We sell beginner camera drones through electronics chains and online. For next season we need a foldable GPS camera quadcopter for people who have never flown one. Please design the aircraft and its battery; we have the handset and the phone app.

We plan on 100,000 a year. The aircraft with its battery must cost us no more than 30 US dollars ex works. Take-off mass must stay under 250 g, the limit of the lightest registration class. Folded, it has to drop into a bag pocket of 170 x 130 x 80 mm without anything being taken off.

It should hover for 15 minutes on a charge, and each rotor must be able to pull 0.9 N so that it climbs and brakes well. It flies in dry weather, from 0 to 40 °C. Beginners land badly: one foot must take 7.5 N for a moment.

The camera gives 1080p wide-angle video, live to the phone and onto a microSD card. The pilot tilts it in flight from level to straight down, and it must clear flat ground at every tilt. If the signal or the battery fails, the craft flies home by itself.

The battery comes out for charging. It must fit our present charging lead for two lithium cells in series (7.4 V), which balances the cells and reads their temperature. Its connector has four blades on a grid of five places, 2.5 mm apart. Nobody should be able to put the battery in the wrong way up. Owners will break blades, and must be able to change them with a small screwdriver.

We have our own moulding and assembly halls. Suppliers nearby do die casting, machining, stamping, springs, extrusion, rubber, gear cutting, converting of foam and film, circuit boards, motors and cells.

# The design

**1. What the brief comes to in newtons and watts**

- I budget 248 g: body and boards 75, battery 68, four arms at 20, four rotors at 3.5, camera 11. Each rotor then carries 0.248 x 9.81 / 4 = 0.61 N in hover.
- Two 1200 mAh cells in series hold 1.2 x 7.4 = 8.9 Wh. Spread over 15 minutes, that is 35 W for everything on board.
- The 7.5 N on one foot is three times the weight. It acts 93 mm from a front arm's hinge, so the hinge sees 0.70 N m.

**2. Large slow rotors, geared brushed motors**

A rotor 133 mm across needs at least 2.6 W to hold 0.61 N (T^1.5 / √(2ρA)). At 55 % rotor efficiency, four need 19 W at their shafts. Rotors of half that diameter need twice as much, 38 W, which is over the whole budget. So the rotors are large.

Large rotors want torque. An 8 x 23 mm coreless motor gives 2.5 mN m at 2 A, and a rotor needs about 10 mN m for 0.9 N at 8000 rpm. Direct drive therefore fails by a factor of four. Brushless motors could do it, but each needs six switches instead of one, and the 30 dollar aim speaks against that. I gear the brushed motor down.

- Ten pinion teeth drive a crown gear of 45. At 90 % efficiency the rotor gets 2.5 x 4.5 x 0.9 = 10.1 mN m.
- A crown gear turns the drive through 90°, so the motor lies inside the arm.
- The 2 mm rotor shaft runs in two 2 x 5 x 2.5 mm ball bearings, 8.5 mm apart between their middles.

**3. Two storeys of arms, so that it fits the pocket**

Front and rear arms measure 87 and 93 mm from hinge to rotor. Folded end to end, they need 87 + 93 + 24 for the pods = 204 mm; the pocket has 170. Side by side at one height, a second 15 mm beam on each flank makes about 145 mm of width; the pocket has 130.

So the rear arms sit lower, with their rotors 33.3 mm below the front ones. They fold forward under the front arms, which fold back. The highest point of a rear rotor is at 39.1 mm; beside the battery bay the frame starts at 40.7 mm, and the front arms' motor troughs at 39.4 mm. Folded size is 151 x 115 x 72.4 mm. The rear arms must go first, because the front legs come to rest where the roots of the open rear arms lie.

**4. Hinges that lift cannot fold**

The hinge axes are vertical, so thrust does not turn the arms. The rotor's reaction of 10 mN m does, but it presses each open arm onto its stop. A detent that lets go at about 80 mN m holds them there.

- Each detent is a 0.6 mm leaf of hard stainless strip on a 28 mm span, 35 N/mm. Bent 0.4 mm in its notch, it seats the arm with about 13 N, as its holders give a little. Between notches it is bent 0.9 mm, which gives about 750 MPa.
- Each arm's tongue, 8.9 mm high, turns between two cheeks of the body. A post from below and a boss from above meet in its bush and are drawn together by one screw.
- The beam is a box 15 mm wide with 1.1 mm walls. The narrower tongue is the weak section, so ribs and flares lead it into the beam. I estimate 26 MPa there in a hard landing, still to be tested.

**5. A camera that carries its own servo**

A servo outside the housing would need a linkage under the nose. Inside the housing, its shaft is keyed into one cheek and the camera turns itself. The load is at most 0.011 kg x 9.81 x 16.5 mm = 1.8 mN m, against 10 mN m rated. The leads leave through the other trunnion. The axis is 28 mm up and the housing's lower front edge swings at 17 mm, so 11 mm of air remains.

**6. A battery that enters from the tail**

The bay runs through the middle of the frame and opens at the tail, so the battery comes out with the arms open or folded. A rib on the lid meets the bay's mouth if the pack is upside down. The stack has 2.15 mm above it to swell. The four blades carry plus, minus, the fused mid point and the thermistor, as the charging lead needs.

**7. Making it**

At 100,000 a year, tools cost little per piece, and the price aim settles on mouldings that carry their own bosses, hinges and seats.

- Body, arms, covers, camera housing, bezel and battery case: ABS, injection moulded, walls mostly 1.1 to 1.2 mm, drafted. Notch edges lean 3° so that the mould halves can shut on each other.
- Eye rings, eye lenses, light strip, rear lenses: polycarbonate. Camera window: acrylic.
- Crown gears: moulded acetal. Pinions, hubs, caps and blades: moulded nylon.
- Rotor shafts: stainless wire, headed, flatted, cross-drilled, tapped and ground.
- Detent leaves: sheared and formed from strip. Foot pads: pressed rubber. Motor pads, foams and tape: die-cut.
- Flight, pack and lamp boards: FR4.
- Bought: motors, bearings, servo, camera module, video unit, GPS receiver, aerial, cells, thermistor, connectors, switch, sleeves and screws.

**8. Leads through a folding joint**

Two motor leads run through each arm, and two lamp leads as well in the rear ones. A silicone sleeve pinched between arm and cover takes any pull. The leads then pass round the hinge's bush and out of the barrel, clear of the post. Plugs join them to the flight board.

**9. Assembly and service**

1. Build each arm: bearings, shaft with crown gear, hub and cross screw, motor with pinion, rear lamp, sleeve, then the cover with its motor pads, and on the front arms the rubber foot.
2. Screw the video unit into the belly. Peg the finished camera onto the belly's front and plug it in while the belly is open.
3. Set the rear arms on their posts and push in their leaves. Pass the leads up through the frame, lower it with its tail deck, and screw it down.
4. Fit the flight board, the nose with its eyes, then the front arms and their leaves.
5. Close the top shell, which carries the button, light strip and GPS receiver.
6. Fit blades and caps, like hands on each diagonal. Slide in the battery.

Two screws from above free a rotor's cap and both its blades.

**10. Check against the brief**

- Under 250 g: to be tested. The budget comes to 248 g, but it rests on estimates, and two grams is a thin margin; the first complete aircraft and then every batch of mouldings must be weighed.
- Pocket 170 x 130 x 80 mm: met, 151 x 115 x 72.4 mm.
- 15 minutes: missed. 1.2 Ah at 4.8 A is 15 minutes to empty; a landing reserve of a tenth leaves 13.5. A larger pack would break the mass limit. So before release the cell maker must confirm cells of 4.8 x 0.25 / 0.9 = 1.33 Ah at the present mass and size, or the buyer must accept 13.5 minutes. Neither figure has anything to spare, so the 4.8 A, which rests on the 55 % rotor efficiency, is to be measured in hover first.
- 0.9 N per rotor: to be tested. The torque suffices if the rotor reaches 55 % efficiency.
- 7.5 N on a foot: missed in a landing with drift, which can fold an open arm (see below). Straight down it is to be tested, at the front tongues first.
- Camera tilt 0 to 90°, clear of flat ground: met, 11 mm at the lowest point.
- 1080p wide-angle video: met at the camera module, 1080p with a 150° lens. Live and on card: the video unit has WiFi and a microSD slot, but its picture size isn't specified yet; its supplier must confirm 1080p for both. Flying home: the GPS and compass are there; the firmware is to be tested. The tenth kept in the battery is 1.5 minutes of hover, so the charge at which the craft must turn back is still to be worked out.
- Charging lead: met in its blades and their spacing; the order of the poles is to be checked against the lead. No wrong way up: met, as the rib makes the pack 21.9 mm high and the bay's mouth has 20.8 mm.
- Blade change with a screwdriver: met, two 1.4 mm screws per rotor. But blades of either hand fit every hub, and marks to tell them apart aren't in the model yet; blades and arms need them.
- Dry use, 0 to 40 °C: to be tested with hot motors. Nothing is sealed, and the arms are vented.
- 30 dollars: not costed, so not shown; suppliers' prices and our moulding and assembly times must be added up before release. Brushed motors, one switch per motor and moulded gears serve it.
- 100,000 a year: the processes suit it.

Not to be released as drawn: a hard landing with forward drift can push a front arm out of its detent, and its leg can then swing into the turning rear rotor and throw bits of blade; with backward drift and the tail low, a rear arm can swing its rotor into the front leg. The detent's 80 mN m give way to 0.08 / 0.093 = 0.9 N across a foot; 7.5 N on that foot, at a friction of 0.5, brings 3.75 N, four times as much. Each of the four arms needs a lock that holds it open, which the model still lacks. Still to be worked out is how it catches the tongue clear of the leads, holds at least 3.75 x 0.093 = 0.35 N m, and is let go by hand for folding; the tongues' sideways load is then to be tested, and the locks eat into the two grams left.

Also open: brushes and open plastic gears wear, and their life isn't known. They must be run at hover load until they fail, and the buyer must be asked how many flights are enough; if they fall short, motor or gears must change. The rear lenses hang only 2.9 mm above the ground, so they are backed against a knock.

design.py (build123d, millimetres) builds the pieces and their assembly, and ends with product, the parts list, where each made piece names the folder of its shop programs. Its other words: bodies: what moves as one, the first standing still; joins: how the copies of a body hold; joints: a tree, each at 0 in the pose drawn; stops: copies that meet at the end of a range; couples: gears, screws, belts and cables; cables: drawn only; order: each copy with the way it comes from, and how far; show: about six seconds of the product at work; bends: pressed aside as the other moves; limbs: a latch, tab or flap that bends as part of its piece; yearly: how many are made in a year; spec: the ratings, loads, sizes and flows of such a product; drives: what moves each axis; tools: tool points with their payload; balances: it walks, flies, swims or balances. Part 1 of 3:

FILE: design.py
"""Folding GPS camera quadcopter with four geared brushed drives and a tilting camera. The nose points to -y; its left is +x."""

import math
from collections import namedtuple
from functools import cache

from build123d import *


# ---- Mouldings and screws
WALL = 1.2  # body shells
THIN = 1.1  # arms, camera and battery case
DRAFT = 1.0
FINE = 0.7  # draft of bosses, ribs and seats
SHUT = 3  # lean of a notch's edge, along which the mould's halves shut on each other
CORNER = WALL / 2  # radius in the corners between walls
BLEND = 8  # radius over the shallow creases in a floor
RIB = 0.5  # half a rib's thickness at its tip
GAP = 0.1  # between mouldings that nest
Screw = namedtuple("Screw", "d length head height pilot clear well boss tube")  # self-tapping pan head screws, with their holes; the tube walls the well
SHORT = Screw(1.4, 4, 2.7, 1.16, 1.1, 1.6, 3.0, 3.2, 5.0)
SMALL = SHORT._replace(length=5)
LARGE = Screw(1.7, 6, 3.2, 1.41, 1.35, 1.9, 3.5, 3.9, 5.5)
LONG = LARGE._replace(length=12)
WEB = 1.0  # plastic under a screw's head
LEAD_IN = 0.3  # chamfer on posts and bores

# ---- Body. Plans are the left half from nose to tail: x, y, corner radius
FLOOR_Z = 40.7  # underside of the frame
SEAM_Z = 52.8  # frame to top shell
DECK_Z = 27.2  # belly to tail deck
SEAM_PLAN = [(0, -96.3, 85), (24.2, -90, 2.5), (31.6, -69, 90), (33.4, -49.5, 3), (25.9, -31, 6), (25.9, 4, 150), (19, 45.5, 2), (0, 49.5, 70)]
FLOOR_PLAN = [(0, -93.8, 80), (22.4, -87.8, 2.5), (30.2, -68, 90), (32.1, -49.8, 3), (25.4, -31.3, 6), (25.4, 4, 150), (18.6, 45.3, 2), (0, 49.2, 68)]
ROOF = [  # y, height of the crown, x and height of the crease, fall of the facet outside it
    (-98, 59.2, 24, 57.9, 0.45), (-76, 61.5, 25, 59.3, 0.45), (-54, 63.1, 23.8, 60.0, 0.5), (-30, 64.6, 18, 62.3, 0.98),
    (-3, 65.2, 11, 64.1, 0.6), (24, 64.4, 14.5, 62.8, 0.66), (51, 62.1, 18.3, 60.4, 0.8)]
WAIST = 4  # the row at which the creases turn
CHIN = ((-74.5, FLOOR_Z), (-95, 43.3))  # the underside rises to the nose: y, z
BELLY_PLAN = [(20.3, -64.5, 2.5), (21.3, -5, 100), (22.7, 19.2)]
BELLY_Z, BELLY_SLOPE = 14, 1.6  # the keel at y = 0, and its fall to the tail
KEEL_PLAN = [(17, -61.6), (19.6, 30)]
CHEEK_PLAN = [(23, 19.4), (31.7, 29, 1.5), (31.3, 38, 10), (27.3, 45.3, 6), (17, 50, 20)]
DECK_END = (0, 52.5, 60)
NOTCH_X, NOTCH_Y = 9.3, 38  # finger notch under the battery's latch
BAY_X, BAY_Y, BAY_Z, BAY_TOP = 16.9, -27.8, 38, 58.8  # battery bay: half width, front, floor, roof
KEY_X, KEY_W, KEY_H = 12.4, 1.2, 1.3  # rib on the battery's lid, which the bay's mouth refuses upside down
KERB_Z = 46  # top of the kerb round the bay, and of the ribs that tie the front hinges to it
SHELL_SCREWS = [(22.6, -72), (23, -11)]
SHELL_BOSS_Z = 46.5  # where the bosses of frame and top shell meet
BELLY_SCREW, BELLY_BOSS_Z = (15.2, -50), BAY_Z - WALL
CHEEK_SCREW = (22.3, 43.4)
DECK_SCREW = (19.7, 23.5)
GUSSETS = (-60.5, -51, -41)
WIRE_WAY = (15.3, -41, 5.2, 11)  # through the frame's floor, for a JST PH plug of four pins: x, y, width, length
FOOT_X, FOOT_T = 17.1, 1.9
FOOT_SIDE = [(11, 0, 1.5), (29.5, 0, 1.5), (31.5, 14.2), (5, 14.6)]  # y, z
FOOT_WINDOW = (20, 6.8, 8.5, 7.6)  # y, z, length, height
VENT = (1.5, 1.9)
VENT_FIELDS = [(-13, 5, 4.2, 6, 8), (17.5, 3.2, 4.8, 6, 5)]  # middle y, pitch in x and y, count in x and y
INTAKE = (9.3, -63, -54, 11.7)  # grille under the belly's front: half width, y, y, underside
INTAKE_CELLS, INTAKE_BAR = (2.1, 1.8, 8, 2), 1  # pitch and count, across and up; bars that fill
LOUVRE = (-9.8, -51, -33, 3.2)  # x, y, y, radius
LOUVRE_PLINTH = (-13.3, -4.6, -30.5, 0.4)  # x, x, its rear end, height
KEEL_SEAM = (4.6, 1, 0.25)  # groove across the keel between the vent fields: y, width, depth
BLISTER = (4.8, -45, 9, 11.5)  # x, y, diameter, underside
SIDE_PANEL = (-60, -50, 30, 0.15)  # sunk in the belly's flanks: y, y, top, depth
CAMERA_WAY = (4, 6.6)  # in the belly's front wall

# ---- Nose and top
NOSE_BACK = -87.2
NOSE_FRONT = [(20.3, 44.3, 3), (23.6, 46.4), (28, 46.4), (28, 56.2), (24, 56.2), (23, 57.2, 1), (0, 59.6, 200)]  # x, z
GRILLE = [(20.2, 45.5), (20.2, 47.1), (12.9, 52.2)]
SLAT_PITCH, SLAT_COUNT, SLAT_DEPTH = 1.55, 5, 1.3
SLAT_GAP = 0.5
EYE_AT, EYE_D, EYE_LENS, EYE_FRONT = (19.3, 53), 6.4, 4.5, -89.8
EYE_POCKET = [(20.3, 48.5, 0.8), (22.7, 51.2, 4), (23.2, 56.3), (17.5, 53.7, 12), (13.3, 53.2)]
EYE_FLOOR = -88.5
BROW, BROW_DEPTH = [(11.3, 53.3), (17.5, 53), (22.6, 55.4), (22.6, 56.1), (17.3, 54.9, 20), (13, 54.2, 3)], 0.3  # sunk facet over each eye
NOSE_PEG = (8, -85.2, 1.8)  # x, y, diameter
BUTTON_PLAN = [(7.3, -54.4, 0.8), (5.7, -46.6, 0.8)]
BUTTON_Y, BUTTON_SEAT, BUTTON_TRAVEL = -50.5, 60.6, 0.25
BUTTON_FLANGE = BUTTON_SEAT - 0.4  # the cap floats on its switch, so that the shell never holds it pressed
STRIP_Y, STRIP_L, STRIP_W, STRIP_SEAT = -30.5, 26, 2.2, 62
STRIP_PIPE_Y = -39.5  # light pipe down to the status lamp
LAMP_RIM = (7.2, 5)  # seat of a lamp board: outside, inside

# ---- Arms. Each is built on its rotor's axis, z = 0 on top of the pod, x outward, the hinge toward +y
Arm = namedtuple("Arm", "rotor sweep fold hinge root bottom top rise deck ring tongue bulge")
FRONT = Arm(rotor=(108, -81, 62.8), sweep=-15, fold=104, hinge=(-86.5, 7.9), root=(-77, -63.2), bottom=-22.1, top=-7.6, rise=0, deck=-6.8, ring=-4.5, tongue=-19.1, bulge=-23.35)
REAR = Arm(rotor=(-104.5, 80, 29.5), sweep=153, fold=116, hinge=(-92.6, 7.8), root=(-85, -71.4), bottom=-25, top=-8.6, rise=5.8, deck=-7.9, ring=-4.1, tongue=-11.6, bulge=-23.8)
BEAM_HALF, BEAM_EDGE = 7.5, 2.0
POD_R, RING_R, RING_BORE, TURRET_R = 12.15, 11.1, 10.2, 9.0
TOWER_R, TOWER_Z = 3.9, -11  # tube that holds both bearings
POD_SLOTS = (5.7, 2.0, 85)  # radius, width, angle
POD_BOSS = (-1, 12.3, 5, 3.0, 8.8)  # x, y, lower and upper diameter, height of the step; a wall of 1 mm round the screw's head
EAR = 2.4  # height of the cover's ear under that boss
TONGUE_H, TONGUE_HALF, TONGUE_WALL, BARREL_R = 8.9, 5.1, 1.3, 5.3
PIVOT_D, PIVOT_H, PIVOT_DRAFT = 3.7, 6.6, 0.5  # the lower cheek's post meets the upper cheek's boss so far up in the tongue
PIVOT_PLAY, END_PLAY = 0.1, 0.1  # the detent leaf holds the barrel to one side
PIVOT_SEAT_D, BUSH_D = 7, 5.7  # the bush runs through the whole tongue, and keeps the leads off the post
BUSH_WEBS, BUSH_WEB_T = (25, -75), 2  # their directions, and thickness; the leads pass under the first
PIVOT_HEEL = 3.2  # half width of the seat's inboard side, which bears the barrel's rim when the arm is lifted
WIRE_EXIT = (150, 3.6, 3.4)  # in the barrel: direction, width, height
STOP_REACH = {FRONT: 10.8, REAR: 12.2}  # along the tongue's flank, to where the body's wall stops the open arm
STOP_WEB = (4.5, 3)  # across the tongue behind that place: the length of its deep part, and of its rise over the leads
LEAF_L, LEAF_H, LEAF_T, LEAF_SPAN = 30.6, 4.9, 0.6, 28  # detent leaf of spring strip, 35 N/mm
LEAF_BEND, LEAF_R, LEAF_FLANK = 35, 2.4, 0.6  # its nose: angle, inner radius of the bends, flat between them
LEAF_SLOT, LEAF_BACK, LEAF_RAMP = 1, 1.4, (0.6, 1.2)  # in its holders: the slot, the wall behind it, and the ramp that bends it as it is pushed in
DETENT_DEPTH, DETENT_PRELOAD = 0.5, 0.4  # it seats the arm with 13 N, and lets go at about 80 N mm
DETENT_LEAD = 1.5  # each notch lies so many degrees past its stop, and draws the arm onto it
ROOT_FLARE, ROOT_RIBS, ROOT_RIB_L = (3.6, 6), (-3.4, 0, 3.4), 8  # the tongue's flanks run out into the beam's walls, and ribs carry on its roof
ARM_VENT, ARM_VENT_X, ARM_VENT_PITCH = (2.8, 1.4), -24.4, (5.2, 3.3)
COVER_SCREWS = [(8.5, -2.8), (19, 3.3), (32, 0)]  # from the root's far corner
COVER_WELL = 6
WIRE_LEVEL = 2.15  # of the leads in the tongue
SLEEVE, SLEEVE_AT, SLEEVE_SEAT = (1.8, 3.4, 4), (25.5, -3.3), 3.1  # strain relief: bore, outside, length; from the root; its pinch
COVER_KERB_END = -54  # a kerb, as high as the ears, stiffens each rear cover from there to them, so that it presses the motor home
LEG_PLATE, LEDGES = 2, (10.35, 5, 120)  # the cover over the leg; the ribs it bears on: radius, count, spread
BULGE_X, BULGE_HALF = (-37, -6), 3.9
BULGE_VENT, BULGE_VENT_Y, BULGE_VENTS = (4, 1.8), 3.6, (-15, -27, -33)  # along both flanks of the trough: the motor's air leaves here
COVER_HOLE = (-21, 3.8, 2.6)  # x, y, diameter; open as vents
POD_HOLE = 3.4  # under the shaft of a front rotor
LEG_PLAN = [(2.6, -4.8, 1.8), (7.7, -5.3, 1.8), (10.8, -2.8, 1.8), (10.8, 2.8, 1.8), (7.7, 5.3, 1.8), (2.6, 4.8, 1.8)]
LEG_TAPER, PAD_H = 1.9, 2.1
PAD_X, PAD_PLUG = 6.7, (3, 4.4, 3)  # plug: thickness, width, depth
LENS_D, LENS_DROP, LENS_WINDOW = 18, 1.6, (14, 6.1)
LENS_LUG = (-11, -7.8, 2.6, 4.8)  # two on the lens's flange, opposite its window; they bear on the arm when the pod meets the ground: x, x, y, y

# ---- Rotor drive
MOTOR_D, MOTOR_L, MOTOR_SHAFT, MOTOR_REACH = 8, 23, 1.0, 5  # coreless motor 8 x 23
MOTOR_X, MOTOR_Z = -11.3, -17.6  # middle of its front face
SADDLES = (-14, -29.6)
MOTOR_PAD, MOTOR_PADS = (4, 4, 1), (-13.4, -30.4)  # rubber, on the cover: they press the motor into its saddles
MOTOR_PAD_Z = MOTOR_Z - MOTOR_D / 2 - 0.75 * MOTOR_PAD[2]
MODULE, PINION_TEETH, CROWN_TEETH, SHIFT, BACKLASH = 0.4, 10, 45, 0.3, 0.1
PINION_W, PINION_X, PINION_GRIP = 3, -10.5, 0.03
PINION_FLANGE = 0.9  # inside the crown's teeth; it takes the gate
LEAD_GUARD = 4.2  # half width over two fingers that keep the lamp's leads off the pinion, and hold its lens down by the lugs
KNURL = (10, 0.04)  # on the motor's shaft: ridges, and how far they stand out
CROWN_FACE, CROWN_HUB = (8.5, 9.9), (4.2, -16.3)  # radii of the teeth; hub's diameter and underside
CROWN_SPOKES, CROWN_RIB = 5, (3, 1.5)  # a rib from the hub under each spoke: reach, width; the gate lies on the end of one, where nothing passes
BEARING_D, BEARING_W, SHAFT_D = 5, 2.5, 2  # ball bearing MR52
SHAFT_HEAD, SHAFT_TOP, SHAFT_CHAMFER = (3.2, 0.8), 6.7, 0.25
SHAFT_WIRE, SHAFT_PLAY = 2.1, 0.005  # as drawn, under the gear; ground to g5 above it, so that it slips through both bearings
SHAFT_FLAT = (0.7, 2.6)  # it clocks the hub, which stops on its end: distance from the axis, height of that end
CRUSH = 0.1  # of the eight flats in each bearing's seat

# ---- Rotors
HUB_PITCH, HUB_W, HUB_POST = 7.2, 7.2, 4
HUB_Z = (1.6, 3.9, 6.9, 8.4, 9.6)  # lower plate, cap, top of its bosses
CROSS_SCREW, CROSS_HEAD = (1.2, 0.25, 3), (1.8, 0.7)  # M1.2 x 3, tapped into the shaft: diameter, pitch, length; its head
CROSS_Z, CROSS_SEAT = 5.3, 1.7  # its height, and how far from the axis its head clamps the hub onto the flat
HUB_GRIP = 0.03  # light press on the shaft
END_FLOAT = 0.05  # between hub and upper bearing, and between gear and lower bearing
BLADE_POST, BLADE_EYE, BLADE_LAND = 3.0, 6.4, 0.5
BLADE = [  # distance from the pivot, leading edge y and z, trailing edge y and z, thickness, camber
    (2, 2.1, 5.4, -2.1, 5.4, 2.0, 0), (4, 2.9, 5.7, -2.8, 5.1, 1.9, 0), (6.5, 4.6, 6.9, -4.4, 4.3, 1.6, 0.2), (10, 6.2, 7.9, -7.2, 3.3, 1.3, 0.5),
    (16, 6.6, 8.3, -10.2, 2.6, 1.1, 0.8), (24, 6.2, 8.5, -9.9, 2.9, 1.05, 0.8), (34, 5.6, 8.6, -8.3, 4.1, 0.95, 0.7), (45, 4.8, 8.6, -6.3, 5.5, 0.85, 0.5),
    (53, 4.1, 8.5, -4.8, 6.5, 0.8, 0.3), (57, 2.8, 8.2, -4.1, 6.9, 0.75, 0.2), (59.5, -0.4, 7.6, -3.6, 7.1, 0.7, 0.05)]
BLADE_SWING = (-128, 116)  # until it meets the hub, or the hub's cap
ROTOR_ANGLE = {FRONT: 37, REAR: 35}

# ---- Camera, built on its tilt axis
TILT_AT, TILT = (0, -80, 28), 90
CAMERA_FRONT = [(0, 10.8, -13.4, 12.3), (3, 10.75, -13.2, 12.25), (6, 10.7, -11.6, 12.2), (9, 10.6, -8.2, 12.15), (12, 10.5, -5.9, 12.05), (16.3, 10.2, -4.9, 11.8)]  # distance, half width, bottom, top
CAMERA_REAR = [(0, 10.8, -13.4, 12.3), (2.5, 10.75, -13.3, 12), (5, 10.7, -12.8, 11.2), (7.5, 10.65, -11.4, 9.7), (9.6, 10.6, -9.6, 7.6)]
CAMERA_EDGE = 3
LENS_Z, LENS_BARREL = 3.5, 6.4
BEZEL = (16.7, 14.4, 2.2, 1.2)  # width, height, corner, thickness
WINDOW_PLAN = [(6.4, -5.6, 1), (7.4, 0, 14), (6.4, 5.6, 1)]  # leaves a bezel of 1.2 mm at the sides, and 1.6 mm above and below
GATE_RELIEF = (2.9, 3)  # an opening on each side in the floor of the bezel's recess, which takes the gates' scars on the backs of bezel and window
CAMERA_SCREW = (8.1, 7.2)  # x, z
TRUNNION_D, TRUNNION_BORE, TRUNNION_X, TRUNNION_PLAY = 5.4, 3.4, 13.5, 0.2
SERVO = (16.6, 8, 15, 4)  # sub-micro servo: along its shaft, width, length, shaft to the near end
SERVO_SHAFT = (3, 2, 15.8)  # diameter, across its flats, x of its end
SENSOR = (10, -5.6, 1.0)  # camera module's board: side, y of its back, thickness
CHEEK_X, CHEEK_R, CHEEK_SCREW_Z = (11.6, 17.4), 6.7, 4.7
PEG = (1.5, 2.2)  # diameter, length
BRACKET_HALF, BRACKET_POST_Y, BRACKET_LUG = 5.3, 8, (5.5, 4.8, -8.6)  # lug under each cheek: y, diameter, underside
BRACKET_PEG = (7, 2.2, 0.05)  # two pegs carry it on the open belly while its leads are plugged in: x, diameter, grip
LEAD_TUNNEL = (3.3, 6)  # through its right arm, for JST SH plugs of 2.8 x 5

# ---- Battery and boards
CASE_SEAM = 47.5
CASE_PLAN = [(16.65, -27.7, 1.5), (16.65, 49.5)]
CASE_END_PLAN = [(0, 50, 70), (18.4, 46, 0.6), (17.4, 51.6, 2.5), (0, 56.5, 50)]
CASE_END_TOP = 60.4
CASE_SCREWS = [(11.3, -22.3), (10, 51.5)]
CASE_LEAD_IN = 0.9
CELL, CELL_Y, CELL_LIFT = (30, 62, 7.3), 15.6, 1.6  # the stack has 2.15 above it, to swell by 15%
CELL_MODULE = (3, 6.3)  # the taped end that holds its protection module: length, height
CELL_PAD, CELL_PAD_X = (5, 50, 3), 10.5  # soft strips along both edges of the stack; its middle is free to bulge
CUSHION, CUSHION_X = (6, 13, 1), (-12.1, 1.8, 12.1)  # between the cells and the bulkhead ahead of them
BULKHEAD_WAYS, BULKHEAD_WAY_H = [(-9, -1.6), (5.4, 8.8)], 5.4  # notches for the cells' leads: x, x; depth from the seam
BED_HALF = 13.5  # the floor is raised under the cells, clear of the latch
THERMISTOR, THERMISTOR_AT = (3.6, 8, 0.5), (-5.3, -7)
LATCH_W, LATCH_ROOT, LATCH_TIP, LATCH_ROOT_T, LATCH_LIFT = 12, 29, 51.8, 2.1, 5.2  # about 4 N on the pad free it
LATCH_BARB, BARB_W, LATCH_BRIDGE = (41.5, 45.8, 1.0), 8, 2.7  # start of its ramp, its catch, height; the deck's bar that it catches on
BOARD_T = 1.0
FLIGHT_Z, FLIGHT_Y, FLIGHT_HALF = 47.5, (-82, -29.5), 17
FLIGHT_SCREWS, FLIGHT_PROP = [(13.6, -78.6), (13.6, -32.9)], (14, -62)
BOARD_NOTCH = (13.5, -40, 7)  # for the leads from the belly: x, y, length
PACK_BOARD = (29.6, 8.6)
LAMP_BOARD = (-3.2, 8.6, 6.4, 0.8)  # from and to along x, width, thickness
PLUG, BLADE_PITCH, CONTACT = (13, 5.4, 4.6), 2.5, (0.6, 5, 3)  # blade connector: housing, pitch, blades
POLES = {"VBAT": 2, "GND": -2, "TAP": 0, "NTC": -1}  # of its five places one is blank, which keys it
GPS, GPS_AT, GPS_TAPE = (20, 18, 2, 1.2), (0, 2, 63.3), 0.5  # board, patch, its thickness, board's thickness
GPS_NOSE, GPS_PLAY = 4, 0.15  # the board runs on ahead, for its socket; play in its pocket
GPS_CLIP = (6, -20, 1.3)  # two ribs pinch its lead above the battery: x, y, gap
TAPE_PLAN, PAD_CORNER = (14, 17), 1
VIDEO, VIDEO_Y, VIDEO_Z = (35, 40), -3, 19.5
CARD = (-19.3, -6.5, 1.9)  # mouth of its microSD holder: x, y, z
CARD_SLIT, CARD_WINDOW, CARD_FUNNEL = (11.6, 1.4), (14, 3.2), (-19.95, -20.75)  # in the right flank: inside, outside, and the x of both
VIDEO_SCREW = (15.2, 17.5)
AERIAL, AERIAL_Y = (22, 5, 0.6), 33  # printed dipole on the belly's floor

SOCKETS = {  # on the flight board: x, y, direction from pin 1, pins, pitch. Sockets of one size have one pin-out; the eyes leave their middle pin blank
    "left front": (13, -57.7, 90, 2, 2), "right front": (-13, -57.7, 270, 2, 2), "left rear": (9.6, -41.5, 90, 4, 2), "right rear": (-9.6, -41.5, 270, 4, 2),
    "GPS": (13.2, -68.5, 270, 6, 1), "video": (-13.2, -65.2, 90, 4, 1), "servo": (-13.2, -72.8, 90, 3, 1), "eyes": (6.6, -78.2, 180, 5, 1)}
AERIAL_PAD = (-9, -80)
BAROMETER_AT, BAROMETER_FOAM = (-7.3, -55.9), (5, 5, 3)  # open-cell foam, glued by its rim, keeps draught and light off the sensor

CUT, KEEP = Mode.SUBTRACT, Mode.INTERSECT
UP = (Align.CENTER, Align.CENTER, Align.MIN)


# ---- Sketches and drafted features

def tan(degrees):
    return math.tan(math.radians(degrees))


def polar(radius, degrees):
    return Vector(radius, 0).rotate(Axis.Z, degrees)


def both(half):
    """A whole outline from its half on +x."""
    return [*half, *((-p[0], *p[1:]) for p in reversed(half) if p[0])]


def pair(*points):
    """Each point on the left and on the right."""
    return [(side * p[0], *p[1:]) for p in points for side in (1, -1)]


def eased(points, *which):
    """The plan for a hollow: those of its corners are given a radius that is still round behind the wall."""
    return [(*point[:2], 2 * WALL) if point in [points[k] for k in which] else point for point in points]


def outline(points, inset=0.0):
    """Sketch through anticlockwise corners (x, y) or (x, y, radius), its sides moved in by inset."""
    bends, edges = [], []
    for before, point, after in zip([points[-1], *points], points, [*points[1:], points[0]]):
        here = Vector(*point[:2])
        a, b = (here - Vector(*before[:2])).normalized(), (Vector(*after[:2]) - here).normalized()
        half = math.atan2(a.cross(b).Z, a.dot(b)) / 2
        inward, hand = Vector(0, 0, 1).cross(a + b).normalized(), math.copysign(1, half)
        here += inward * (inset / math.cos(half))
        radius = max(point[2] - hand * inset, 0.4) if len(point) > 2 else 0
        reach = radius * math.tan(abs(half))
        bends.append((here - a * reach, here + inward * (hand * radius * (1 / math.cos(half) - 1)), here + b * reach))
    for last, (start, middle, end) in zip([bends[-1], *bends], bends):
        edges.append(Edge.make_line(last[2], start))
        if start != end:
            edges.append(Edge.make_three_point_arc(start, middle, end))
    return Face(Wire(edges))


def rectangle(x0, x1, y0, y1, radius=None):
    (x0, x1), (y0, y1) = sorted((x0, x1)), sorted((y0, y1))
    return outline([(x, y, radius) if radius else (x, y) for x, y in ((x0, y0), (x1, y0), (x1, y1), (x0, y1))])


def drafted(sketch, z0, z1, angle=DRAFT, on=Plane.XY):
    """The sketch extruded from z0, where it is true to size, to z1; it narrows by angle, and widens if that is negative."""
    way = math.copysign(1, z1 - z0)
    solid = Solid.extrude(Pos(0, 0, z0) * sketch, (0, 0, z1 - z0))
    if angle:
        sides = [face for face in solid.faces() if abs(face.normal_at().Z) < 0.5]
        solid = solid.draft(sides, Plane((0, 0, z0), z_dir=(0, 0, way)), angle)
    return solid.moved(on.location)


def block(x0, x1, y0, y1, z0, z1, angle=0.0, radius=None):
    return drafted(rectangle(x0, x1, y0, y1, radius), z0, z1, angle)


def post(d, z0, z1, angle=FINE, on=Plane.XY):
    """A round boss or hole on the z axis, d across at z0."""
    plane, height = Plane((0, 0, z0), z_dir=(0, 0, z1 - z0)), abs(z1 - z0)
    solid = Solid.make_cone(d / 2, d / 2 - height * tan(angle), height, plane) if angle else Solid.make_cylinder(d / 2, height, plane)
    return solid.moved(on.location)


def spigot(d, tip, root, angle):
    """A post on the z axis, d across at its chamfered tip."""
    solid = post(d, tip, root, -angle)
    return solid.chamfer(LEAD_IN, None, [min(solid.edges().filter_by(GeomType.CIRCLE), key=lambda edge: abs(edge.arc_center.Z - tip))])


def along_x(points, x0, x1):
    """A profile of (y, z) from x0 to x1."""
    return drafted(outline(points), x0, x1, 0, Plane.YZ)


def along_y(points, y0, y1, angle=0.0):
    """A profile of (x, z) from y0 to y1."""
    return drafted(outline(points), -y0, -y1, angle, Plane.XZ)


def pilot(screw, z, way, on=Plane.XY):
    """Cored hole for a screw that enters its boss at z."""
    return post(screw.pilot, z, z + way * (screw.length - 0.2), 0, on)


def counterbore(screw, seat, mouth, on=Plane.XY):
    """Well from the mouth to the seat of a screw's head, and the hole on through the web."""
    through = seat + math.copysign(WEB + 1.2, seat - mouth)
    return post(screw.well, seat, mouth, -FINE, on) + post(screw.clear, seat, through, 0, on)


def corners(shape, inside=True):
    """The edges at which two faces meet in a sharp inside corner, or else in an outside one."""
    sides = {}
    for face in shape.faces():
        for edge in face.edges():
            sides.setdefault(edge, []).append(face.normal_at(edge @ 0.5))
    sharp = {edge: normals[0] - normals[1] for edge, normals in sides.items() if len(normals) == 2 and normals[0].get_angle(normals[1]) > 30}
    return ShapeList(edge for edge, across in sharp.items() if shape.solid().is_inside(edge @ 0.5 + across.normalized() * GAP / 2) == inside)


def rounded(room, which):
    """A room that is to be cut out, with those of its edges rounded that leave the corners between walls."""
    return room.solid().fillet(CORNER, corners(room, False).filter_by(which))


def mirrored(shape, plane=Plane.YZ):
    return [shape, shape.mirror(plane)]


def other_hand(part, plane=Plane.XZ):
    with BuildPart() as piece:
        add(part.mirror(plane))
    return piece.part


# ---- Hinges: what arms and body share

def arm_place(arm, side=1):
    x, y, z = arm.rotor
    return Location((side * x, y, z), (0, 0, arm.sweep if side > 0 else 180 - arm.sweep))


def pivot(arm):
    """The left hinge's axis, at the underside of its tongue."""
    x, y, z = (arm_place(arm) * Pos(*arm.hinge, arm.tongue)).position
    return abs(x), y, z


def root_x(arm, y):
    """The beam's slanted root face."""
    return arm.root[0] + (arm.root[1] - arm.root[0]) * (y + BEAM_HALF) / (2 * BEAM_HALF)


def tongue_side(arm, way, inset=0.0):
    """Where a flank of the tongue leaves the barrel, and its direction; way is 1 for the flank on +y."""
    reach = Vector(root_x(arm, way * TONGUE_HALF), way * TONGUE_HALF) - Vector(*arm.hinge)
    heading = math.degrees(math.atan2(reach.Y, reach.X) - way * math.asin(BARREL_R / reach.length))
    return Vector(*arm.hinge) + polar(BARREL_R - inset, heading + way * 90), heading


def stop_place(arm):
    """On the open tongue's flank, at its stop: x runs along the flank, y into the tongue."""
    start, heading = tongue_side(arm, -1)
    return Location(start + polar(STOP_REACH[arm], heading), (0, 0, heading))


def tongue_plan(arm, inset=0.0):
    flanks = []
    for way in (-1, 1):
        (start, heading), y = tongue_side(arm, way, inset), way * (TONGUE_HALF - max(inset, 0))
        end = start + Vector((y - start.Y) / tan(heading), y - start.Y)
        flanks += [start, end, Vector(max(end.X, root_x(arm, y)) + 2.5 + 2 * abs(inset), y)][::-way]
    back = Edge.make_three_point_arc(flanks[-1], Vector(*arm.hinge) + polar(BARREL_R - inset, 155), flanks[0])
    return Face(Wire([*(Edge.make_line(a, b) for a, b in zip(flanks, flanks[1:])), back]))


def tongue_slots(arm, height=TONGUE_H + 1):
    """The notches that both tongues sweep; their ends are the stops, open and folded."""
    hinge = Vector(*arm.hinge)
    (first, opened), (last, folded) = tongue_side(arm, -1, -0.03), tongue_side(arm, 1, -0.03)
    last, folded = hinge + (last - hinge).rotate(Axis.Z, arm.fold), folded + arm.fold
    sweep = [first, first + polar(24, opened), hinge + polar(28, (opened + folded) / 2), last + polar(24, folded), last]
    slot = drafted(outline([(p.X, p.Y) for p in sweep]), arm.tongue - GAP, arm.tongue + height, -SHUT)
    return mirrored(slot.moved(arm_place(arm)))


NOSE_R = LEAF_R + LEAF_T  # of the detent leaf's nose, and of the notches
NOSE_RISE = (LEAF_R + NOSE_R) * (1 - math.cos(math.radians(LEAF_BEND))) + LEAF_FLANK * math.sin(math.radians(LEAF_BEND))
NOTCH_FLOOR = BARREL_R - (TONGUE_H - LEAF_H / 2) * tan(FINE) - DETENT_DEPTH
LEAF_OFF = NOTCH_FLOOR - DETENT_PRELOAD + NOSE_RISE + LEAF_T  # from the pivot to the leaf's back


def hinge_seat(arm, floor):
    """On the lower cheeks: the seat of each tongue with the post that it turns on."""
    x, y, z = pivot(arm)
    land = z - END_PLAY / 2
    seat = Pos(x, y) * (post(PIVOT_SEAT_D, land, floor, -DRAFT) + spigot(PIVOT_D, z + PIVOT_H, land, PIVOT_DRAFT))
    heel = block(x - LEAF_OFF, x, y - PIVOT_HEEL, y + PIVOT_HEEL, land, floor, -FINE)
    return [copy for shape in (seat, heel) for copy in mirrored(shape)]


def leaf_holders(arm, floor):
    """Beside each seat: two slotted holders for the detent leaf, tied by a rib."""
    x, y, z = pivot(arm)
    back, first, last = x - LEAF_OFF, y - LEAF_L / 2, y + LEAF_L / 2 if arm is FRONT else CHEEK_SCREW[1] - WALL / 2
    outside = back + LEAF_SLOT + THIN
    holders = [block(back - LEAF_BACK, outside, y + way * LEAF_SPAN / 2, y + way * (LEAF_L / 2 + 1.1), z + TONGUE_H - 0.2, floor, -FINE) for way in (1, -1)]
    tie = block(back - WALL / 2, back + WALL / 2, first, last, z + 0.6, floor, -FINE)
    if arm is REAR:  # the rib's ends widen into the belly's flank and into the cheek screw's boss
        tie += [block(back, outside, *ends, z + 0.6, floor, -FINE) for ends in ((first, first + 5), (last - 2, last))]
    return [copy for shape in (tie, *holders) for copy in mirrored(shape)]


def leaf_z(arm):
    return pivot(arm)[2] + TONGUE_H - GAP - LEAF_H


def hinge_screw_z(arm):
    return pivot(arm)[2] - END_PLAY / 2 - WALL


def hinge_holes(arm):
    x, y, z = pivot(arm)
    back, top, half, (ramp, depth) = x - LEAF_OFF, z + TONGUE_H - 0.2, LEAF_L / 2 + 0.06, LEAF_RAMP
    well = counterbore(LONG, hinge_screw_z(arm), z - 7) + post(LONG.clear - 0.05, z + PIVOT_H, z - 2, -PIVOT_DRAFT)
    slot = block(back, back + LEAF_SLOT, y - half, y + half, leaf_z(arm), z + TONGUE_H + 1, -FINE)
    lead_in = along_y([(back + 0.1, top - depth), (back + 0.1, top + 0.1), (back - ramp, top + 0.1)], y - half, y + half)
    return [*mirrored(Pos(x, y) * well), *mirrored(slot + lead_in)]


def hinge_posts(arm, roof):
    """Under the upper cheeks: the boss that enters each tongue and is screwed onto its post, and ribs that keep tongue and leaf down."""
    x, y, z = pivot(arm)
    shoulder = z + TONGUE_H + END_PLAY / 2
    tip = PIVOT_D - 2 * (TONGUE_H - PIVOT_H) * tan(PIVOT_DRAFT)
    shapes = [Pos(x, y) * spigot(tip, z + PIVOT_H, roof, PIVOT_DRAFT),
              block(x - LEAF_OFF - 0.6, x + 3.6, y - RIB, y + RIB, shoulder, roof, -FINE), block(x - RIB, x + RIB, y - 3.6, y + 3.6, shoulder, roof, -FINE)]
    return [copy for shape in shapes for copy in mirrored(shape)]


def make_detent_leaf():  # its nose drops into a notch of the barrel, open and folded; drawn unbent, into the barrel
    middle = LEAF_R + LEAF_T / 2
    apex = NOSE_RISE + middle * (1 / math.cos(math.radians(LEAF_BEND)) - 1)
    foot = apex / tan(LEAF_BEND)
    with BuildPart() as leaf:
        with BuildSketch():
            with BuildLine():
                FilletPolyline(*((LEAF_T / 2 + x, y) for x, y in ((0, -LEAF_L / 2), (0, -foot), (apex, 0), (0, foot), (0, LEAF_L / 2))), radius=middle)
                offset(amount=LEAF_T / 2)
            make_face()
            Rectangle(2 * BARREL_R, LEAF_L, mode=KEEP)
        extrude(amount=LEAF_H)
    return leaf.part


# ---- Body skin

@cache
def roof(inset=0.0):
    """All that lies under the top's crowned deck and its two facets."""
    sections = []
    for y, crown, x, z, fall in ROOF:
        drop = inset * math.hypot(1, fall)
        eave, crease = Vector(38, y, z - fall * (38 - x) - drop), Vector(x - 0.3 * inset, y, z + 0.3 * inset * fall - drop)
        top = Vector(0, y, crown - inset)
        bow = Vector(crease.X / 2, y, top.Z - 0.33 * (top.Z - crease.Z))
        flip = lambda p: Vector(-p.X, p.Y, p.Z)
        rim = [crease, eave, Vector(38, y, 30), Vector(-38, y, 30), flip(eave), flip(crease)]
        arcs = [Edge.make_three_point_arc(flip(crease), flip(bow), top), Edge.make_three_point_arc(top, bow, crease)]
        sections.append(Wire([*(Edge.make_line(a, b) for a, b in zip(rim, rim[1:])), *arcs]))
    return Solid.make_loft(sections[:WAIST + 1]) + Solid.make_loft(sections[WAIST:])


def skirt(inset=0.0, z0=SEAM_Z):
    return drafted(outline(both(SEAM_PLAN), inset), z0, 68)


@cache
def tub(inset=0.0):
    """The frame's leaning walls and its floor, which rises to the nose."""
    (y0, z0), (y1, z1) = CHIN
    with BuildPart() as shape:
        loft([Pos(0, 0, FLOOR_Z) * outline(both(FLOOR_PLAN), inset), Pos(0, 0, SEAM_Z) * outline(both(SEAM_PLAN), inset)], ruled=True)
        add(along_x([(y1, z1 + inset), (y1, 30), (60, 30), (60, z0 + inset), (y0, z0 + inset, BLEND) if inset else (y0, z0)], -40, 40), mode=CUT)
    return shape.part


def nose_window(gap=0.0):
    return drafted(outline(both(NOSE_FRONT), -gap), -NOSE_BACK - gap, 99, FINE, Plane.XZ)


def brow_notch():
    """The top shell's share of the nose window: its rear edges lean."""
    y, top = NOSE_BACK + GAP, NOSE_FRONT[3][1] + GAP
    return nose_window(GAP) + block(-NOSE_FRONT[3][0], NOSE_FRONT[3][0], y - 5, y, top, SEAM_Z - 1, -SHUT)


def bay(y0=BAY_Y, inset=0.0):
    """The battery's way through the frame."""
    return block(-BAY_X - inset, BAY_X + inset, y0 - inset, 60, BAY_Z - inset, SEAM_Z + 1, -FINE)


def bay_mouth():
    """With the notch for the battery's key."""
    notch = block(KEY_X - KEY_W / 2 - 0.5, KEY_X + KEY_W / 2 + 0.5, 44, 60, BAY_TOP + KEY_H + GAP, BAY_TOP - 1, -SHUT)
    return block(-BAY_X - 0.1, BAY_X + 0.1, 40, 60, BAY_TOP, SEAM_Z - 1, -SHUT) + notch


def tail_notch(y0=40):
    """The bay's mouth in the frame; the battery's end covers its leaning edges."""
    return block(-BAY_X - 0.1, BAY_X + 0.1, y0, 60, FLOOR_Z, SEAM_Z + 1, -SHUT)


def deck_gap():
    """Behind its sunk floor the frame is open to the tail deck."""
    return block(-BAY_X - 2, BAY_X + 2, BELLY_PLAN[-1][1], 61, 30, FLOOR_Z)


def button_plan(inset=0.0):
    return outline(both(BUTTON_PLAN), inset)


def strip_plan(inset=0.0):
    return rectangle(inset - STRIP_W / 2, STRIP_W / 2 - inset, STRIP_Y - STRIP_L / 2 + inset, STRIP_Y + STRIP_L / 2 - inset, STRIP_W / 2 - inset - 0.1)


def make_top_shell():
    top, (x, y, z), half = 67, GPS_AT, GPS[0] / 2 + GPS_PLAY
    with BuildPart() as shell:
        add(skirt())
        add(skirt(WALL, SEAM_Z - 1) & roof(WALL), mode=CUT)
        fillet(corners(shell.part).filter_by(lambda edge: edge.center().Y < NOSE_BACK), CORNER)
        add(mirrored(block(half, half + 2 * RIB, BAY_Y + 2, 43, BAY_TOP, top, -FINE)))  # rails over the battery
        fillet(corners(shell.part).filter_by(lambda edge: abs(abs(edge.center().X) - half) < 3 * RIB and BAY_Y < edge.center().Y < 44), RIB)
        add(hinge_posts(FRONT, top))
        with Locations(*pair(*SHELL_SCREWS)):
            add(post(SMALL.boss, SHELL_BOSS_Z, top, -FINE))
        with Locations(*pair(SHELL_SCREWS[1])):  # these bosses take the pull of a landing on one leg: a rib braces them
            add(block(-RIB, RIB, -SMALL.boss - 1, SMALL.boss + 1, SHELL_BOSS_Z + 2.5, top, -FINE))
        tab = block(BAY_X + 0.3, 19.9, 35, 36, SEAM_Z - 2, top, -FINE) - block(19.25, 21, 34, 37, SEAM_Z, SEAM_Z - 3, -DRAFT)
        add(mirrored(tab))  # ribs on the wall, whose tips locate the tail in the frame
        # With the rails, two cross walls pocket the GPS receiver on its flat seat, and reach below it
        with Locations((x, y)):
            add(block(-TAPE_PLAN[0] / 2, TAPE_PLAN[0] / 2, -TAPE_PLAN[1] / 2, TAPE_PLAN[1] / 2, z, top))
            add(block(-half - RIB, half + RIB, half, half + 2 * RIB, BAY_TOP + 0.3, top, -FINE))
            add(mirrored(block(5, half + RIB, -half - GPS_NOSE, -half - GPS_NOSE - 2 * RIB, BAY_TOP + 0.3, top, -FINE)))
        with Locations(GPS_CLIP[:2]):
            add(mirrored(block(GPS_CLIP[2] / 2, GPS_CLIP[2] / 2 + 2 * RIB, -1.5, 1.5, BAY_TOP + 0.8, top, -FINE)))
        add(drafted(button_plan(-1.2), BUTTON_SEAT, top, -FINE))
        add(drafted(strip_plan(-1.2), STRIP_SEAT, top, -FINE))
        add(roof(), mode=KEEP)
        add([drafted(button_plan(-0.2), BUTTON_SEAT, top, -FINE), drafted(strip_plan(-0.03), STRIP_SEAT, top, -FINE)], mode=CUT)
        add([brow_notch(), bay_mouth()], mode=CUT)
        with Locations(*pair(*SHELL_SCREWS)):
            add(pilot(SMALL, SHELL_BOSS_Z, 1), mode=CUT)
        with Locations(*pair(pivot(FRONT)[:2])):
            add(pilot(LARGE, pivot(FRONT)[2] + PIVOT_H, 1), mode=CUT)
    return shell.part


def stop_ribs(floor):
    """They back the front arms' open stops, and run to the foremost leaf holders"""
    (x, y, _), stop = pivot(FRONT), (arm_place(FRONT) * stop_place(FRONT)).position
    run = Vector(x - LEAF_OFF + LEAF_SLOT - stop.X, y - LEAF_L / 2 - stop.Y)
    rib = block(-WALL, run.length, -WALL / 2, WALL / 2, KERB_Z, floor, -FINE)
    return mirrored(rib.moved(Location((stop.X, stop.Y, 0), (0, 0, math.degrees(math.atan2(run.Y, run.X))))) & tub(WALL / 2))


def make_frame():
    floor, tie = FLOOR_Z + WALL / 2, pivot(FRONT)[0] - LEAF_OFF
    x, y, width, length = WIRE_WAY
    with BuildPart() as frame:
        add(tub())
        add(rounded(tub(WALL), lambda edge: edge.center().Z < KERB_Z), mode=CUT)
        add(bay(inset=WALL) & block(-30, 30, -40, BELLY_PLAN[-1][1], 30, FLOOR_Z + WALL))  # sunk floor of the battery bay
        add(block(-BAY_X - WALL, BAY_X + WALL, BAY_Y - WALL, BELLY_PLAN[-1][1] - WALL, KERB_Z, floor, -FINE))
        fillet(corners(frame.part).filter_by(lambda edge: edge.center().Y < 0), CORNER)
        add(block(-30, 30, BAY_Y - WALL, BAY_Y, KERB_Z, floor, -FINE) & tub(WALL / 2))
        add(mirrored(block(tie - WALL / 2, tie + WALL / 2, pivot(FRONT)[1] + LEAF_L / 2 + 0.5, BAY_Y - WALL / 2, KERB_Z, floor, -FINE)))
        with Locations(*pair(DECK_SCREW)):
            add(post(SMALL.boss + 0.4, FLOOR_Z + 5.5, floor, -FINE))
        add(stop_ribs(floor))
        add([rounded(bay(), lambda edge: edge.center().Z < SEAM_Z), tail_notch(), deck_gap(), nose_window(GAP), *tongue_slots(FRONT)], mode=CUT)
        add([*hinge_seat(FRONT, floor), *leaf_holders(FRONT, floor)])
        with Locations(*pair(*SHELL_SCREWS)):
            add(post(SMALL.tube, SHELL_BOSS_Z, floor, -FINE))
        with Locations(*pair(*FLIGHT_SCREWS)):
            add(post(SHORT.boss, FLIGHT_Z, floor + 0.5, -FINE))
        with Locations(*pair(FLIGHT_PROP)):  # under the board's sockets
            add(post(2, FLIGHT_Z, floor, -FINE))
        with Locations(*pair(BELLY_SCREW)):
            add(post(LARGE.boss, BELLY_BOSS_Z, floor, -FINE))
        with Locations(*pair(NOSE_PEG[:2])):
            add([post(3.2, NOSE_FRONT[0][1], 42.7, -FINE), post(NOSE_PEG[2], 43, NOSE_FRONT[0][1] + 2, 0)])
        for gusset in GUSSETS:  # they also locate the belly
            wall = BELLY_PLAN[0][0] + (gusset - BELLY_PLAN[0][1]) / 60 + GAP
            add(mirrored(along_y([(wall, floor), (wall, FLOOR_Z - 2.4), (wall + 0.5, FLOOR_Z - 2.4), (wall + 3.6, floor)], gusset - 0.5, gusset + 0.5)))
        add(hinge_holes(FRONT), mode=CUT)
        with Locations(*pair(*SHELL_SCREWS)):
            add(counterbore(SMALL, SHELL_BOSS_Z - WEB, FLOOR_Z - 1), mode=CUT)
        with Locations(*pair(*FLIGHT_SCREWS)):
            add(pilot(SHORT, FLIGHT_Z, -1), mode=CUT)
        with Locations(*pair(BELLY_SCREW)):
            add(post(LARGE.pilot, BELLY_BOSS_Z, FLOOR_Z + 2, 0), mode=CUT)
        with Locations(*pair(DECK_SCREW)):
            add(pilot(SMALL, FLOOR_Z, 1), mode=CUT)
        with Locations(*pair((sum(CHEEK_X) / 2, TILT_AT[1] + BRACKET_POST_Y))):
            add(post(SMALL.clear, FLOOR_Z - 1, FLOOR_Z + 2, 0), mode=CUT)
        with Locations(*pair((x, y))):
            add(block(-width / 2, width / 2, -length / 2, length / 2, FLOOR_Z - 1, FLOOR_Z + 2, 0, 1), mode=CUT)
    return frame.part


def keel_z(y):
    return BELLY_Z - y * tan(BELLY_SLOPE)


KEEL = Plane((0, 0, BELLY_Z), x_dir=(1, 0, 0), z_dir=(0, tan(BELLY_SLOPE), 1))

@cache
def belly_form(inset=0.0):
    """The belly's tub, and behind it the lower hinge cheeks round the finger notch."""
    x, end = BELLY_PLAN[-1]
    front = both([*BELLY_PLAN[:-1], (x, end + 1 + inset)])
    tail = [(19, 15), *CHEEK_PLAN[:-1], (17, 48.6, 20), (NOTCH_X, 49.4), (NOTCH_X, NOTCH_Y, 1.5)]
    over, hollow = bool(inset), inset == WALL
    keel = drafted(outline(both([(*KEEL_PLAN[0], 1.6), KEEL_PLAN[1]] if hollow else KEEL_PLAN), 0.45 * inset), inset, 32, -42, KEEL)
    keel &= drafted(outline(front, inset), FLOOR_Z + over, 8)
    cheeks = drafted(outline(both(eased(tail, 2, -2) if hollow else tail), inset), DECK_Z + over, 8)
    cheeks &= drafted(outline(both([(19.3, inset, BLEND) if hollow else (19.3, inset), (34, 2.8 + inset), (34, 30)])), -10, -60, 0, KEEL.rotated((90, 0, 0)))
    if hollow:
        keel, cheeks = rounded(keel, lambda edge: edge.center().Z < 22 and edge.center().Y < 15), rounded(cheeks, lambda edge: edge.center().Z < 20)
    with BuildPart() as shape:
        add([keel, cheeks])
        add(block(-18, 18, 12, 24, 18, DECK_Z + over, -DRAFT) if inset else deck_room(), mode=Mode.ADD if inset else CUT)
    return shape.part


def deck_room():
    """Over the belly's tail, where the deck sits."""
    return block(-60, 60, BELLY_PLAN[-1][1] + GAP, 80, DECK_Z, FLOOR_Z + 2, -SHUT)


def belly_blisters(inset=0.0):
    """The intake, the round blister with its plinth, and the louvre under the belly's front."""
    half, y0, y1, z = INTAKE
    x, y, d, low = BLISTER
    lx, ly0, ly1, r = LOUVRE
    top = 18.5 + inset if inset else keel_z(y) + 0.8
    louvre = Solid.make_cylinder(r - inset, ly1 - ly0 - 0.5 * inset, Plane((lx, ly0 - 0.5 * inset, keel_z(ly0) + 0.3), z_dir=(0, 1, 0)))
    return [block(inset - half, half - inset, y0 + inset, y1 - inset, z + inset, 18 + inset, -DRAFT),
            Pos(x, y) * post(d - 2 * inset, low + inset, top, -DRAFT),
            block(x - 4.2 + inset, x + 6.4 - inset, y - 7 + inset, y - inset, low + 1.6 + inset, top),
            louvre if inset else louvre & block(-30, 30, -60, 0, 5, keel_z(ly0) + 0.3)]


def foot_windows(reach=3):
    y, z, length, height = FOOT_WINDOW
    return mirrored(drafted(rectangle(y - length / 2, y + length / 2, z - height / 2, z + height / 2, 1), FOOT_X - 2, FOOT_X + reach, -DRAFT, Plane.YZ))


def intake_cells():
    across, up, columns, rows = INTAKE_CELLS
    with BuildPart() as cells:
        with BuildSketch(Plane.XZ.offset(-INTAKE[1] - WALL - 0.1)):
            with Locations((0, INTAKE[3] + 2.35)):
                with GridLocations(across, up, columns, rows):
                    Rectangle(across - INTAKE_BAR, up - INTAKE_BAR)
        extrude(amount=WALL + 0.9)
    return cells.part


def camera_way(reach=2):
    x, (width, height), front = -sum(CHEEK_X) / 2, CAMERA_WAY, -BELLY_PLAN[0][1]
    return drafted(rectangle(x - width / 2, x + width / 2, TILT_AT[2] - height / 2, TILT_AT[2] + height / 2, 1), front - 2, front + reach, -DRAFT, Plane.XZ)


def peg_holes(reach=2):
    (x, d, grip), front = BRACKET_PEG, -BELLY_PLAN[0][1]
    return [Pos(side * x, 0, TILT_AT[2]) * post(d - grip, front - 2, front + reach, 0, Plane.XZ) for side in (1, -1)]


def card_window(reach=3):
    """A slit in line with the holder, which opens outward into a funnel for the card and a fingernail."""
    (_, y, z), (inside, outside) = CARD, CARD_FUNNEL
    rows = [(inside + 0.6, CARD_SLIT), (inside, CARD_SLIT), (outside, CARD_WINDOW), (outside - reach, CARD_WINDOW)]
    rims = [(Plane.YZ.offset(x) * Pos(y + VIDEO_Y, z + VIDEO_Z) * rectangle(-length / 2, length / 2, -height / 2, height / 2, 0.3 * height)).outer_wire() for x, (length, height) in rows]
    return Solid.make_loft(rims, ruled=True)


def video_bosses():
    return pair((VIDEO_SCREW[0], VIDEO_Y - VIDEO_SCREW[1]), (VIDEO_SCREW[0], VIDEO_Y + VIDEO_SCREW[1]))


def cheek_webs(width, end):
    """They join the bosses of the cheek screws to the tail wall."""
    x, y = CHEEK_SCREW
    return mirrored(block(x - width / 2, x + width / 2, y, y + 8, DECK_Z, end, -FINE))


def make_belly():
    with BuildPart() as belly:
        x0, x1, end, height = LOUVRE_PLINTH
        add([belly_form(), *belly_blisters(), drafted(rectangle(x0, x1, LOUVRE[1] + 0.5, end), 0.3, -height, 0, KEEL)])
        intake, *cups = belly_blisters(WALL)
        add([belly_form(WALL), rounded(intake, lambda edge: edge.center().Z < BELLY_Z), *cups], mode=CUT)
        add(tongue_slots(REAR), mode=CUT)
        y0, y1, top, depth = SIDE_PANEL
        panels = [block(18, 24, a, b, top, 10, -FINE) - drafted(outline(both(BELLY_PLAN), depth), FLOOR_Z, 8) for a, b in ((y0, y1 - 3), (y1 - 2, y1))]
        add([copy for panel in panels for copy in mirrored(panel)], mode=CUT)
        add([shape - drafted(rectangle(-40, 40, 0, 60), -5, 1.0, 0, KEEL) for shape in hinge_seat(REAR, 12)])
        add([shape & belly_form(WALL / 2) for shape in leaf_holders(REAR, 12)])
        with Locations(*pair(BELLY_SCREW)):
            add(post(LARGE.tube, BELLY_BOSS_Z, keel_z(BELLY_SCREW[1]) + 0.6, -FINE))
        with Locations(*pair(CHEEK_SCREW)):
            add(post(LARGE.boss, DECK_Z, keel_z(CHEEK_SCREW[1]) + 1.2, -FINE))
        add([web & belly_form(WALL / 2) for web in cheek_webs(LARGE.boss - 0.4, 12)])
        for x, y in video_bosses():
            add(Pos(x, y) * post(SHORT.boss, VIDEO_Z, keel_z(y) + 0.6, -FINE))
        # Feet: a plate with a rib down it, ahead of its window
        plate = block(FOOT_X - FOOT_T / 2, FOOT_X + FOOT_T / 2, 0, 40, 0, 16, -FINE)
        add(mirrored(along_x(FOOT_SIDE, 0, 30) & plate))
        add(mirrored(along_y([(FOOT_X - 1.1, 1.5), (FOOT_X + 1.5, 1.5), (FOOT_X + 2.3, 14.2), (FOOT_X - 2.3, 14.2)], 0, 40) & along_x([(12.4, 1.5), (13.5, 1.5), (13.7, 14.2), (12.2, 14.2)], 0, 30)))
        # Vents, with a rib between their columns, and two skid rails
        for y, pitch_x, pitch_y, columns, rows in VENT_FIELDS:
            with BuildSketch(KEEL.offset(0.3)):
                with Locations((0, y)):
                    with GridLocations(pitch_x, 0, columns + 1, 1):
                        Rectangle(0.24 * pitch_x + 0.2, rows * pitch_y - 1)
            extrude(amount=-0.9)
            with BuildSketch(Plane.XY.offset(keel_z(y) - 2)):
                with Locations((0, y)):
                    with GridLocations(pitch_x, pitch_y, columns, rows):
                        Rectangle(*VENT)
            extrude(amount=4.5, mode=CUT)
        add(mirrored(drafted(rectangle(15.6, 16.8, -46, -31), 0.3, -1, 0, KEEL)))
        y, width, depth = KEEL_SEAM
        add(drafted(rectangle(1 - FOOT_X, FOOT_X - 1, y - width / 2, y + width / 2), depth, -1, 0, KEEL), mode=CUT)
        add([*hinge_holes(REAR), *foot_windows(), intake_cells(), camera_way(), *peg_holes(), card_window()], mode=CUT)
        with Locations(*pair(BELLY_SCREW)):
            add(counterbore(LARGE, BELLY_BOSS_Z - WEB, 14), mode=CUT)
        with Locations(*pair(CHEEK_SCREW)):
            add(pilot(LARGE, DECK_Z, -1), mode=CUT)
        with Locations(*video_bosses()):
            add(pilot(SHORT, VIDEO_Z, -1), mode=CUT)
    return belly.part


@cache
def deck_form(inset=0.0):
    """The upper hinge cheeks of the rear arms, and between them the end of the battery's floor."""
    rail = [(BAY_X + WALL, 39.9), (BAY_X + WALL, FLOOR_Z), (BAY_X + 0.03, FLOOR_Z)] if not inset else [(BAY_X + inset + 0.03, 39.9 - inset)]
    top = along_y(both([(34, 20), (34, 37.9 - inset), *rail, (BAY_X + inset, BAY_Z - inset)]), 10, 60)
    end = block(-19.2 - inset, 19.2 + inset, 45.5 - inset, 61, BAY_Z - inset, 45)
    plan = eased(CHEEK_PLAN, 0, 1) if inset == WALL else CHEEK_PLAN
    return drafted(outline(both([*plan, DECK_END]), inset), DECK_Z - bool(inset), 42) & (top - end)


def finger_notch():
    return block(-NOTCH_X, NOTCH_X, 44, 62, DECK_Z, BAY_Z - WALL, SHUT)


def make_tail_deck():
    half = BARB_W / 2 + 0.8
    with BuildPart() as deck:
        add(drafted(outline(both([*CHEEK_PLAN, DECK_END])), DECK_Z, 42))
        add(rounded(deck_form(WALL), lambda edge: edge.center().Z > DECK_Z), mode=CUT)
        with Locations(*pair(CHEEK_SCREW)):
            add(post(LARGE.tube, DECK_Z, 42, -FINE))
        add(cheek_webs(LARGE.tube - 0.8, 42))
        add(deck_form(), mode=KEEP)
        add([shape - (block(-40, 40, 0, 60, 37, 45) - deck_form(WALL / 2)) for shape in hinge_posts(REAR, 41)])
        with Locations(*pair(DECK_SCREW)):
            add(post(SMALL.well + 1, FLOOR_Z - 2.3, FLOOR_Z, 0))
            add(counterbore(SMALL, FLOOR_Z - WEB, 37), mode=CUT)
        with Locations(*pair(CHEEK_SCREW)):
            add(counterbore(LARGE, DECK_Z + WEB, 42), mode=CUT)
        with Locations(*pair(pivot(REAR)[:2])):
            add(pilot(LARGE, pivot(REAR)[2] + PIVOT_H, 1), mode=CUT)
        add(finger_notch(), mode=CUT)
        add(block(-half, half, LATCH_BARB[0] - 0.5, LATCH_BARB[1] + GAP, BAY_Z - 2, BAY_Z + 1), mode=CUT)  # the battery's barb drops in here
        add(block(-half, half, LATCH_BARB[1] + GAP + LATCH_BRIDGE, 60, BAY_Z - 2, BAY_Z + 1), mode=CUT)
    return deck.part


# ---- Nose, lamps and button

def nose_skin(inset=0.0):
    return tub(inset) + (skirt(inset) & block(-40, 40, -100, -80, SEAM_Z, 62))


def slat_gaps(step=1):
    low = GRILLE[0][1]
    return [block(-25, 25, -99, NOSE_BACK + 1, low + k * SLAT_PITCH, low + k * SLAT_PITCH + SLAT_GAP) for k in range(0, SLAT_COUNT, step)]


def nose_room(inset=0.0):
    """The hollow behind grille and brow."""
    shape = both([(17, 45.4), (17, 48.3), (13.6, 50.6), (13.6, 57)])
    return drafted(outline(shape, inset), -NOSE_BACK - 1, 99, FINE, Plane.XZ) & drafted(outline(both(SEAM_PLAN), 3.7 + inset), 40, 62, 0)


def make_nose():
    x, z = EYE_AT
    low = NOSE_FRONT[0][1]
    grille = along_y(both(GRILLE), -99, NOSE_BACK + 1)
    with BuildPart() as nose:
        add(nose_skin() & nose_window())
        add(nose_room(), mode=CUT)
        add([gap & (grille - nose_skin(SLAT_DEPTH)) for gap in slat_gaps()], mode=CUT)
        with Locations(*((3.7 * k, 0) for k in range(-3, 4))):  # air passes between upright bars
            add([gap & block(-1.35, 1.35, -99, NOSE_BACK, 40, 60) for gap in slat_gaps()[1:4:2]], mode=CUT)
        add([*mirrored(along_y(EYE_POCKET, EYE_FLOOR, -99, -DRAFT)), *mirrored(along_y(BROW, EYE_FLOOR, -99) - nose_skin(BROW_DEPTH))], mode=CUT)
        with Locations(*pair((x, 0, z))):
            add(post(EYE_D + 0.06, -NOSE_BACK, -EYE_FRONT, 0, Plane.XZ), mode=CUT)
        with Locations(*pair(NOSE_PEG[:2])):  # lugs that drop over the frame's pegs
            add(block(-2.2, 2.2, NOSE_BACK - NOSE_PEG[1] - 0.5, 2.2, low, low + 1.0))
            add(post(NOSE_PEG[2] + 0.1, low - 1, low + 2, 0), mode=CUT)
    return nose.part


EYE_L = NOSE_BACK - EYE_FRONT  # from its flange to its face
EYE_RIM = 1.8


def make_eye_ring():
    outer, inner = LAMP_RIM
    with BuildPart() as ring:
        with BuildSketch(Plane.XZ):
            Polygon((EYE_LENS / 2 - 0.4, 0.6), (EYE_LENS / 2 - 0.4, -0.3), (inner / 2, -0.3), (inner / 2, -EYE_RIM), (outer / 2, -EYE_RIM), (outer / 2, 0), (EYE_D / 2, 0), (EYE_D / 2, EYE_L - 0.25),
                    (EYE_D / 2 - 0.25, EYE_L), (EYE_LENS / 2, EYE_L), (EYE_LENS / 2, 0.6), align=None)
        revolve(axis=Axis.Z)
    return ring.part


def make_eye_lens():
    with BuildPart() as lens:
        add(post(EYE_LENS - 0.12, 0.6, EYE_L - 0.2, 0))
        fillet(lens.edges().group_by(Axis.Z)[-1], 1)
    return lens.part


def make_button():
    stem_end = FLIGHT_Z + BOARD_T + TACT_SWITCH_H
    with BuildPart() as button:
        add(drafted(button_plan(), BUTTON_FLANGE, 67) & (Pos(0, 0, 0.15) * roof()))
        add(drafted(button_plan(-1.1), BUTTON_FLANGE - 1, BUTTON_FLANGE, 0))
        add(drafted(button_plan(THIN), BUTTON_SEAT - 2, BUTTON_SEAT + 1.5), mode=CUT)
        with Locations((0, BUTTON_Y)):
            add([block(-1.6, 1.6, -0.5, 0.5, stem_end, BUTTON_SEAT + 1.8, -FINE), block(-0.5, 0.5, -1.4, 1.4, stem_end, BUTTON_SEAT + 1.8, -FINE)])
    return button.part


def make_light_strip():
    with BuildPart() as strip:
        add(drafted(strip_plan(), STRIP_SEAT, 67, FINE) & (Pos(0, 0, 0.25) * roof()))
        add(drafted(strip_plan(-0.9), STRIP_SEAT - 1, STRIP_SEAT, 0))
        with Locations((0, STRIP_PIPE_Y)):
            add(post(2.6, STRIP_SEAT - 0.5, FLIGHT_Z + 3.5, DRAFT))
    return strip.part


# ---- Arms

def arm_bottom(arm, x):
    return arm.bottom + max(-RING_R - x, 0) * tan(arm.rise)


def under(arm, lift=0.0):
    """All that lies below the arm's underside."""
    knee = [(-RING_R, arm.bottom + lift)] if arm.rise else []
    return along_y([(-130, -90), (40, -90), (40, arm.bottom + lift), *knee, (-130, arm_bottom(arm, -130) + lift)], -40, 40)


@cache
def beam(arm, inset=0.0):
    plan = outline([(arm.root[0], -BEAM_HALF), (-4, -BEAM_HALF), (-4, BEAM_HALF), (arm.root[1], BEAM_HALF)], inset)
    crest = Plane((-RING_R, 0, arm.top - inset), x_dir=(1, 0, -tan(arm.rise)), z_dir=(tan(arm.rise), 0, 1))
    with BuildPart() as shape:
        add(drafted(plan, arm.bottom - 0.5, 5, FINE))
        split(bisect_by=crest, keep=Keep.BOTTOM)
        fillet([e for e in shape.edges() if e.center().Z > arm.bottom and e.center().X < -20], BEAM_EDGE - inset)
    return shape.part


@cache
def pod(arm, inset=0.0):
    """Three tiers: the drum, a ring, and the turret over the gear."""
    low, lean = arm.bottom - 0.5, tan(DRAFT)
    drum = [(0, low), (POD_R - inset, low), (POD_R - inset - (arm.deck - low) * lean, arm.deck - inset)]
    ring = [(RING_R, arm.deck), (RING_R - 0.1, arm.ring), (RING_BORE, arm.ring), (RING_BORE - 0.1, arm.deck)] if not inset else []
    turret = [(TURRET_R - inset, arm.deck - inset), (TURRET_R - inset - 0.12, -0.9 - 0.6 * inset), (TURRET_R - 1 - 0.6 * inset, -inset), (0, -inset)]
    with BuildPart() as shape:
        with BuildSketch(Plane.XZ):
            Polygon(*drum, *ring, *turret, align=None)
        revolve(axis=Axis.Z)
    return shape.part


def tongue_room(arm, inset):
    low = arm.bottom - 1
    return drafted(tongue_plan(arm, inset - (arm.tongue - low) * tan(FINE)), low, arm.tongue + TONGUE_H - min(inset, THIN), FINE)


def wire_exit(arm, reach=0.0):
    angle, width, height = WIRE_EXIT
    return block(2.5, BARREL_R + 1 + reach, -width / 2, width / 2, arm.tongue + height, arm.tongue - 0.5, -SHUT).moved(Location((*arm.hinge, 0), (0, 0, angle)))


def lens_window(arm):
    width, height = LENS_WINDOW
    half = width / 2 - GAP
    return along_x(both([(half + (height + 1) * tan(SHUT), arm.bottom - 1), (half, arm.bottom + height, 1.5)]), 7, 15)
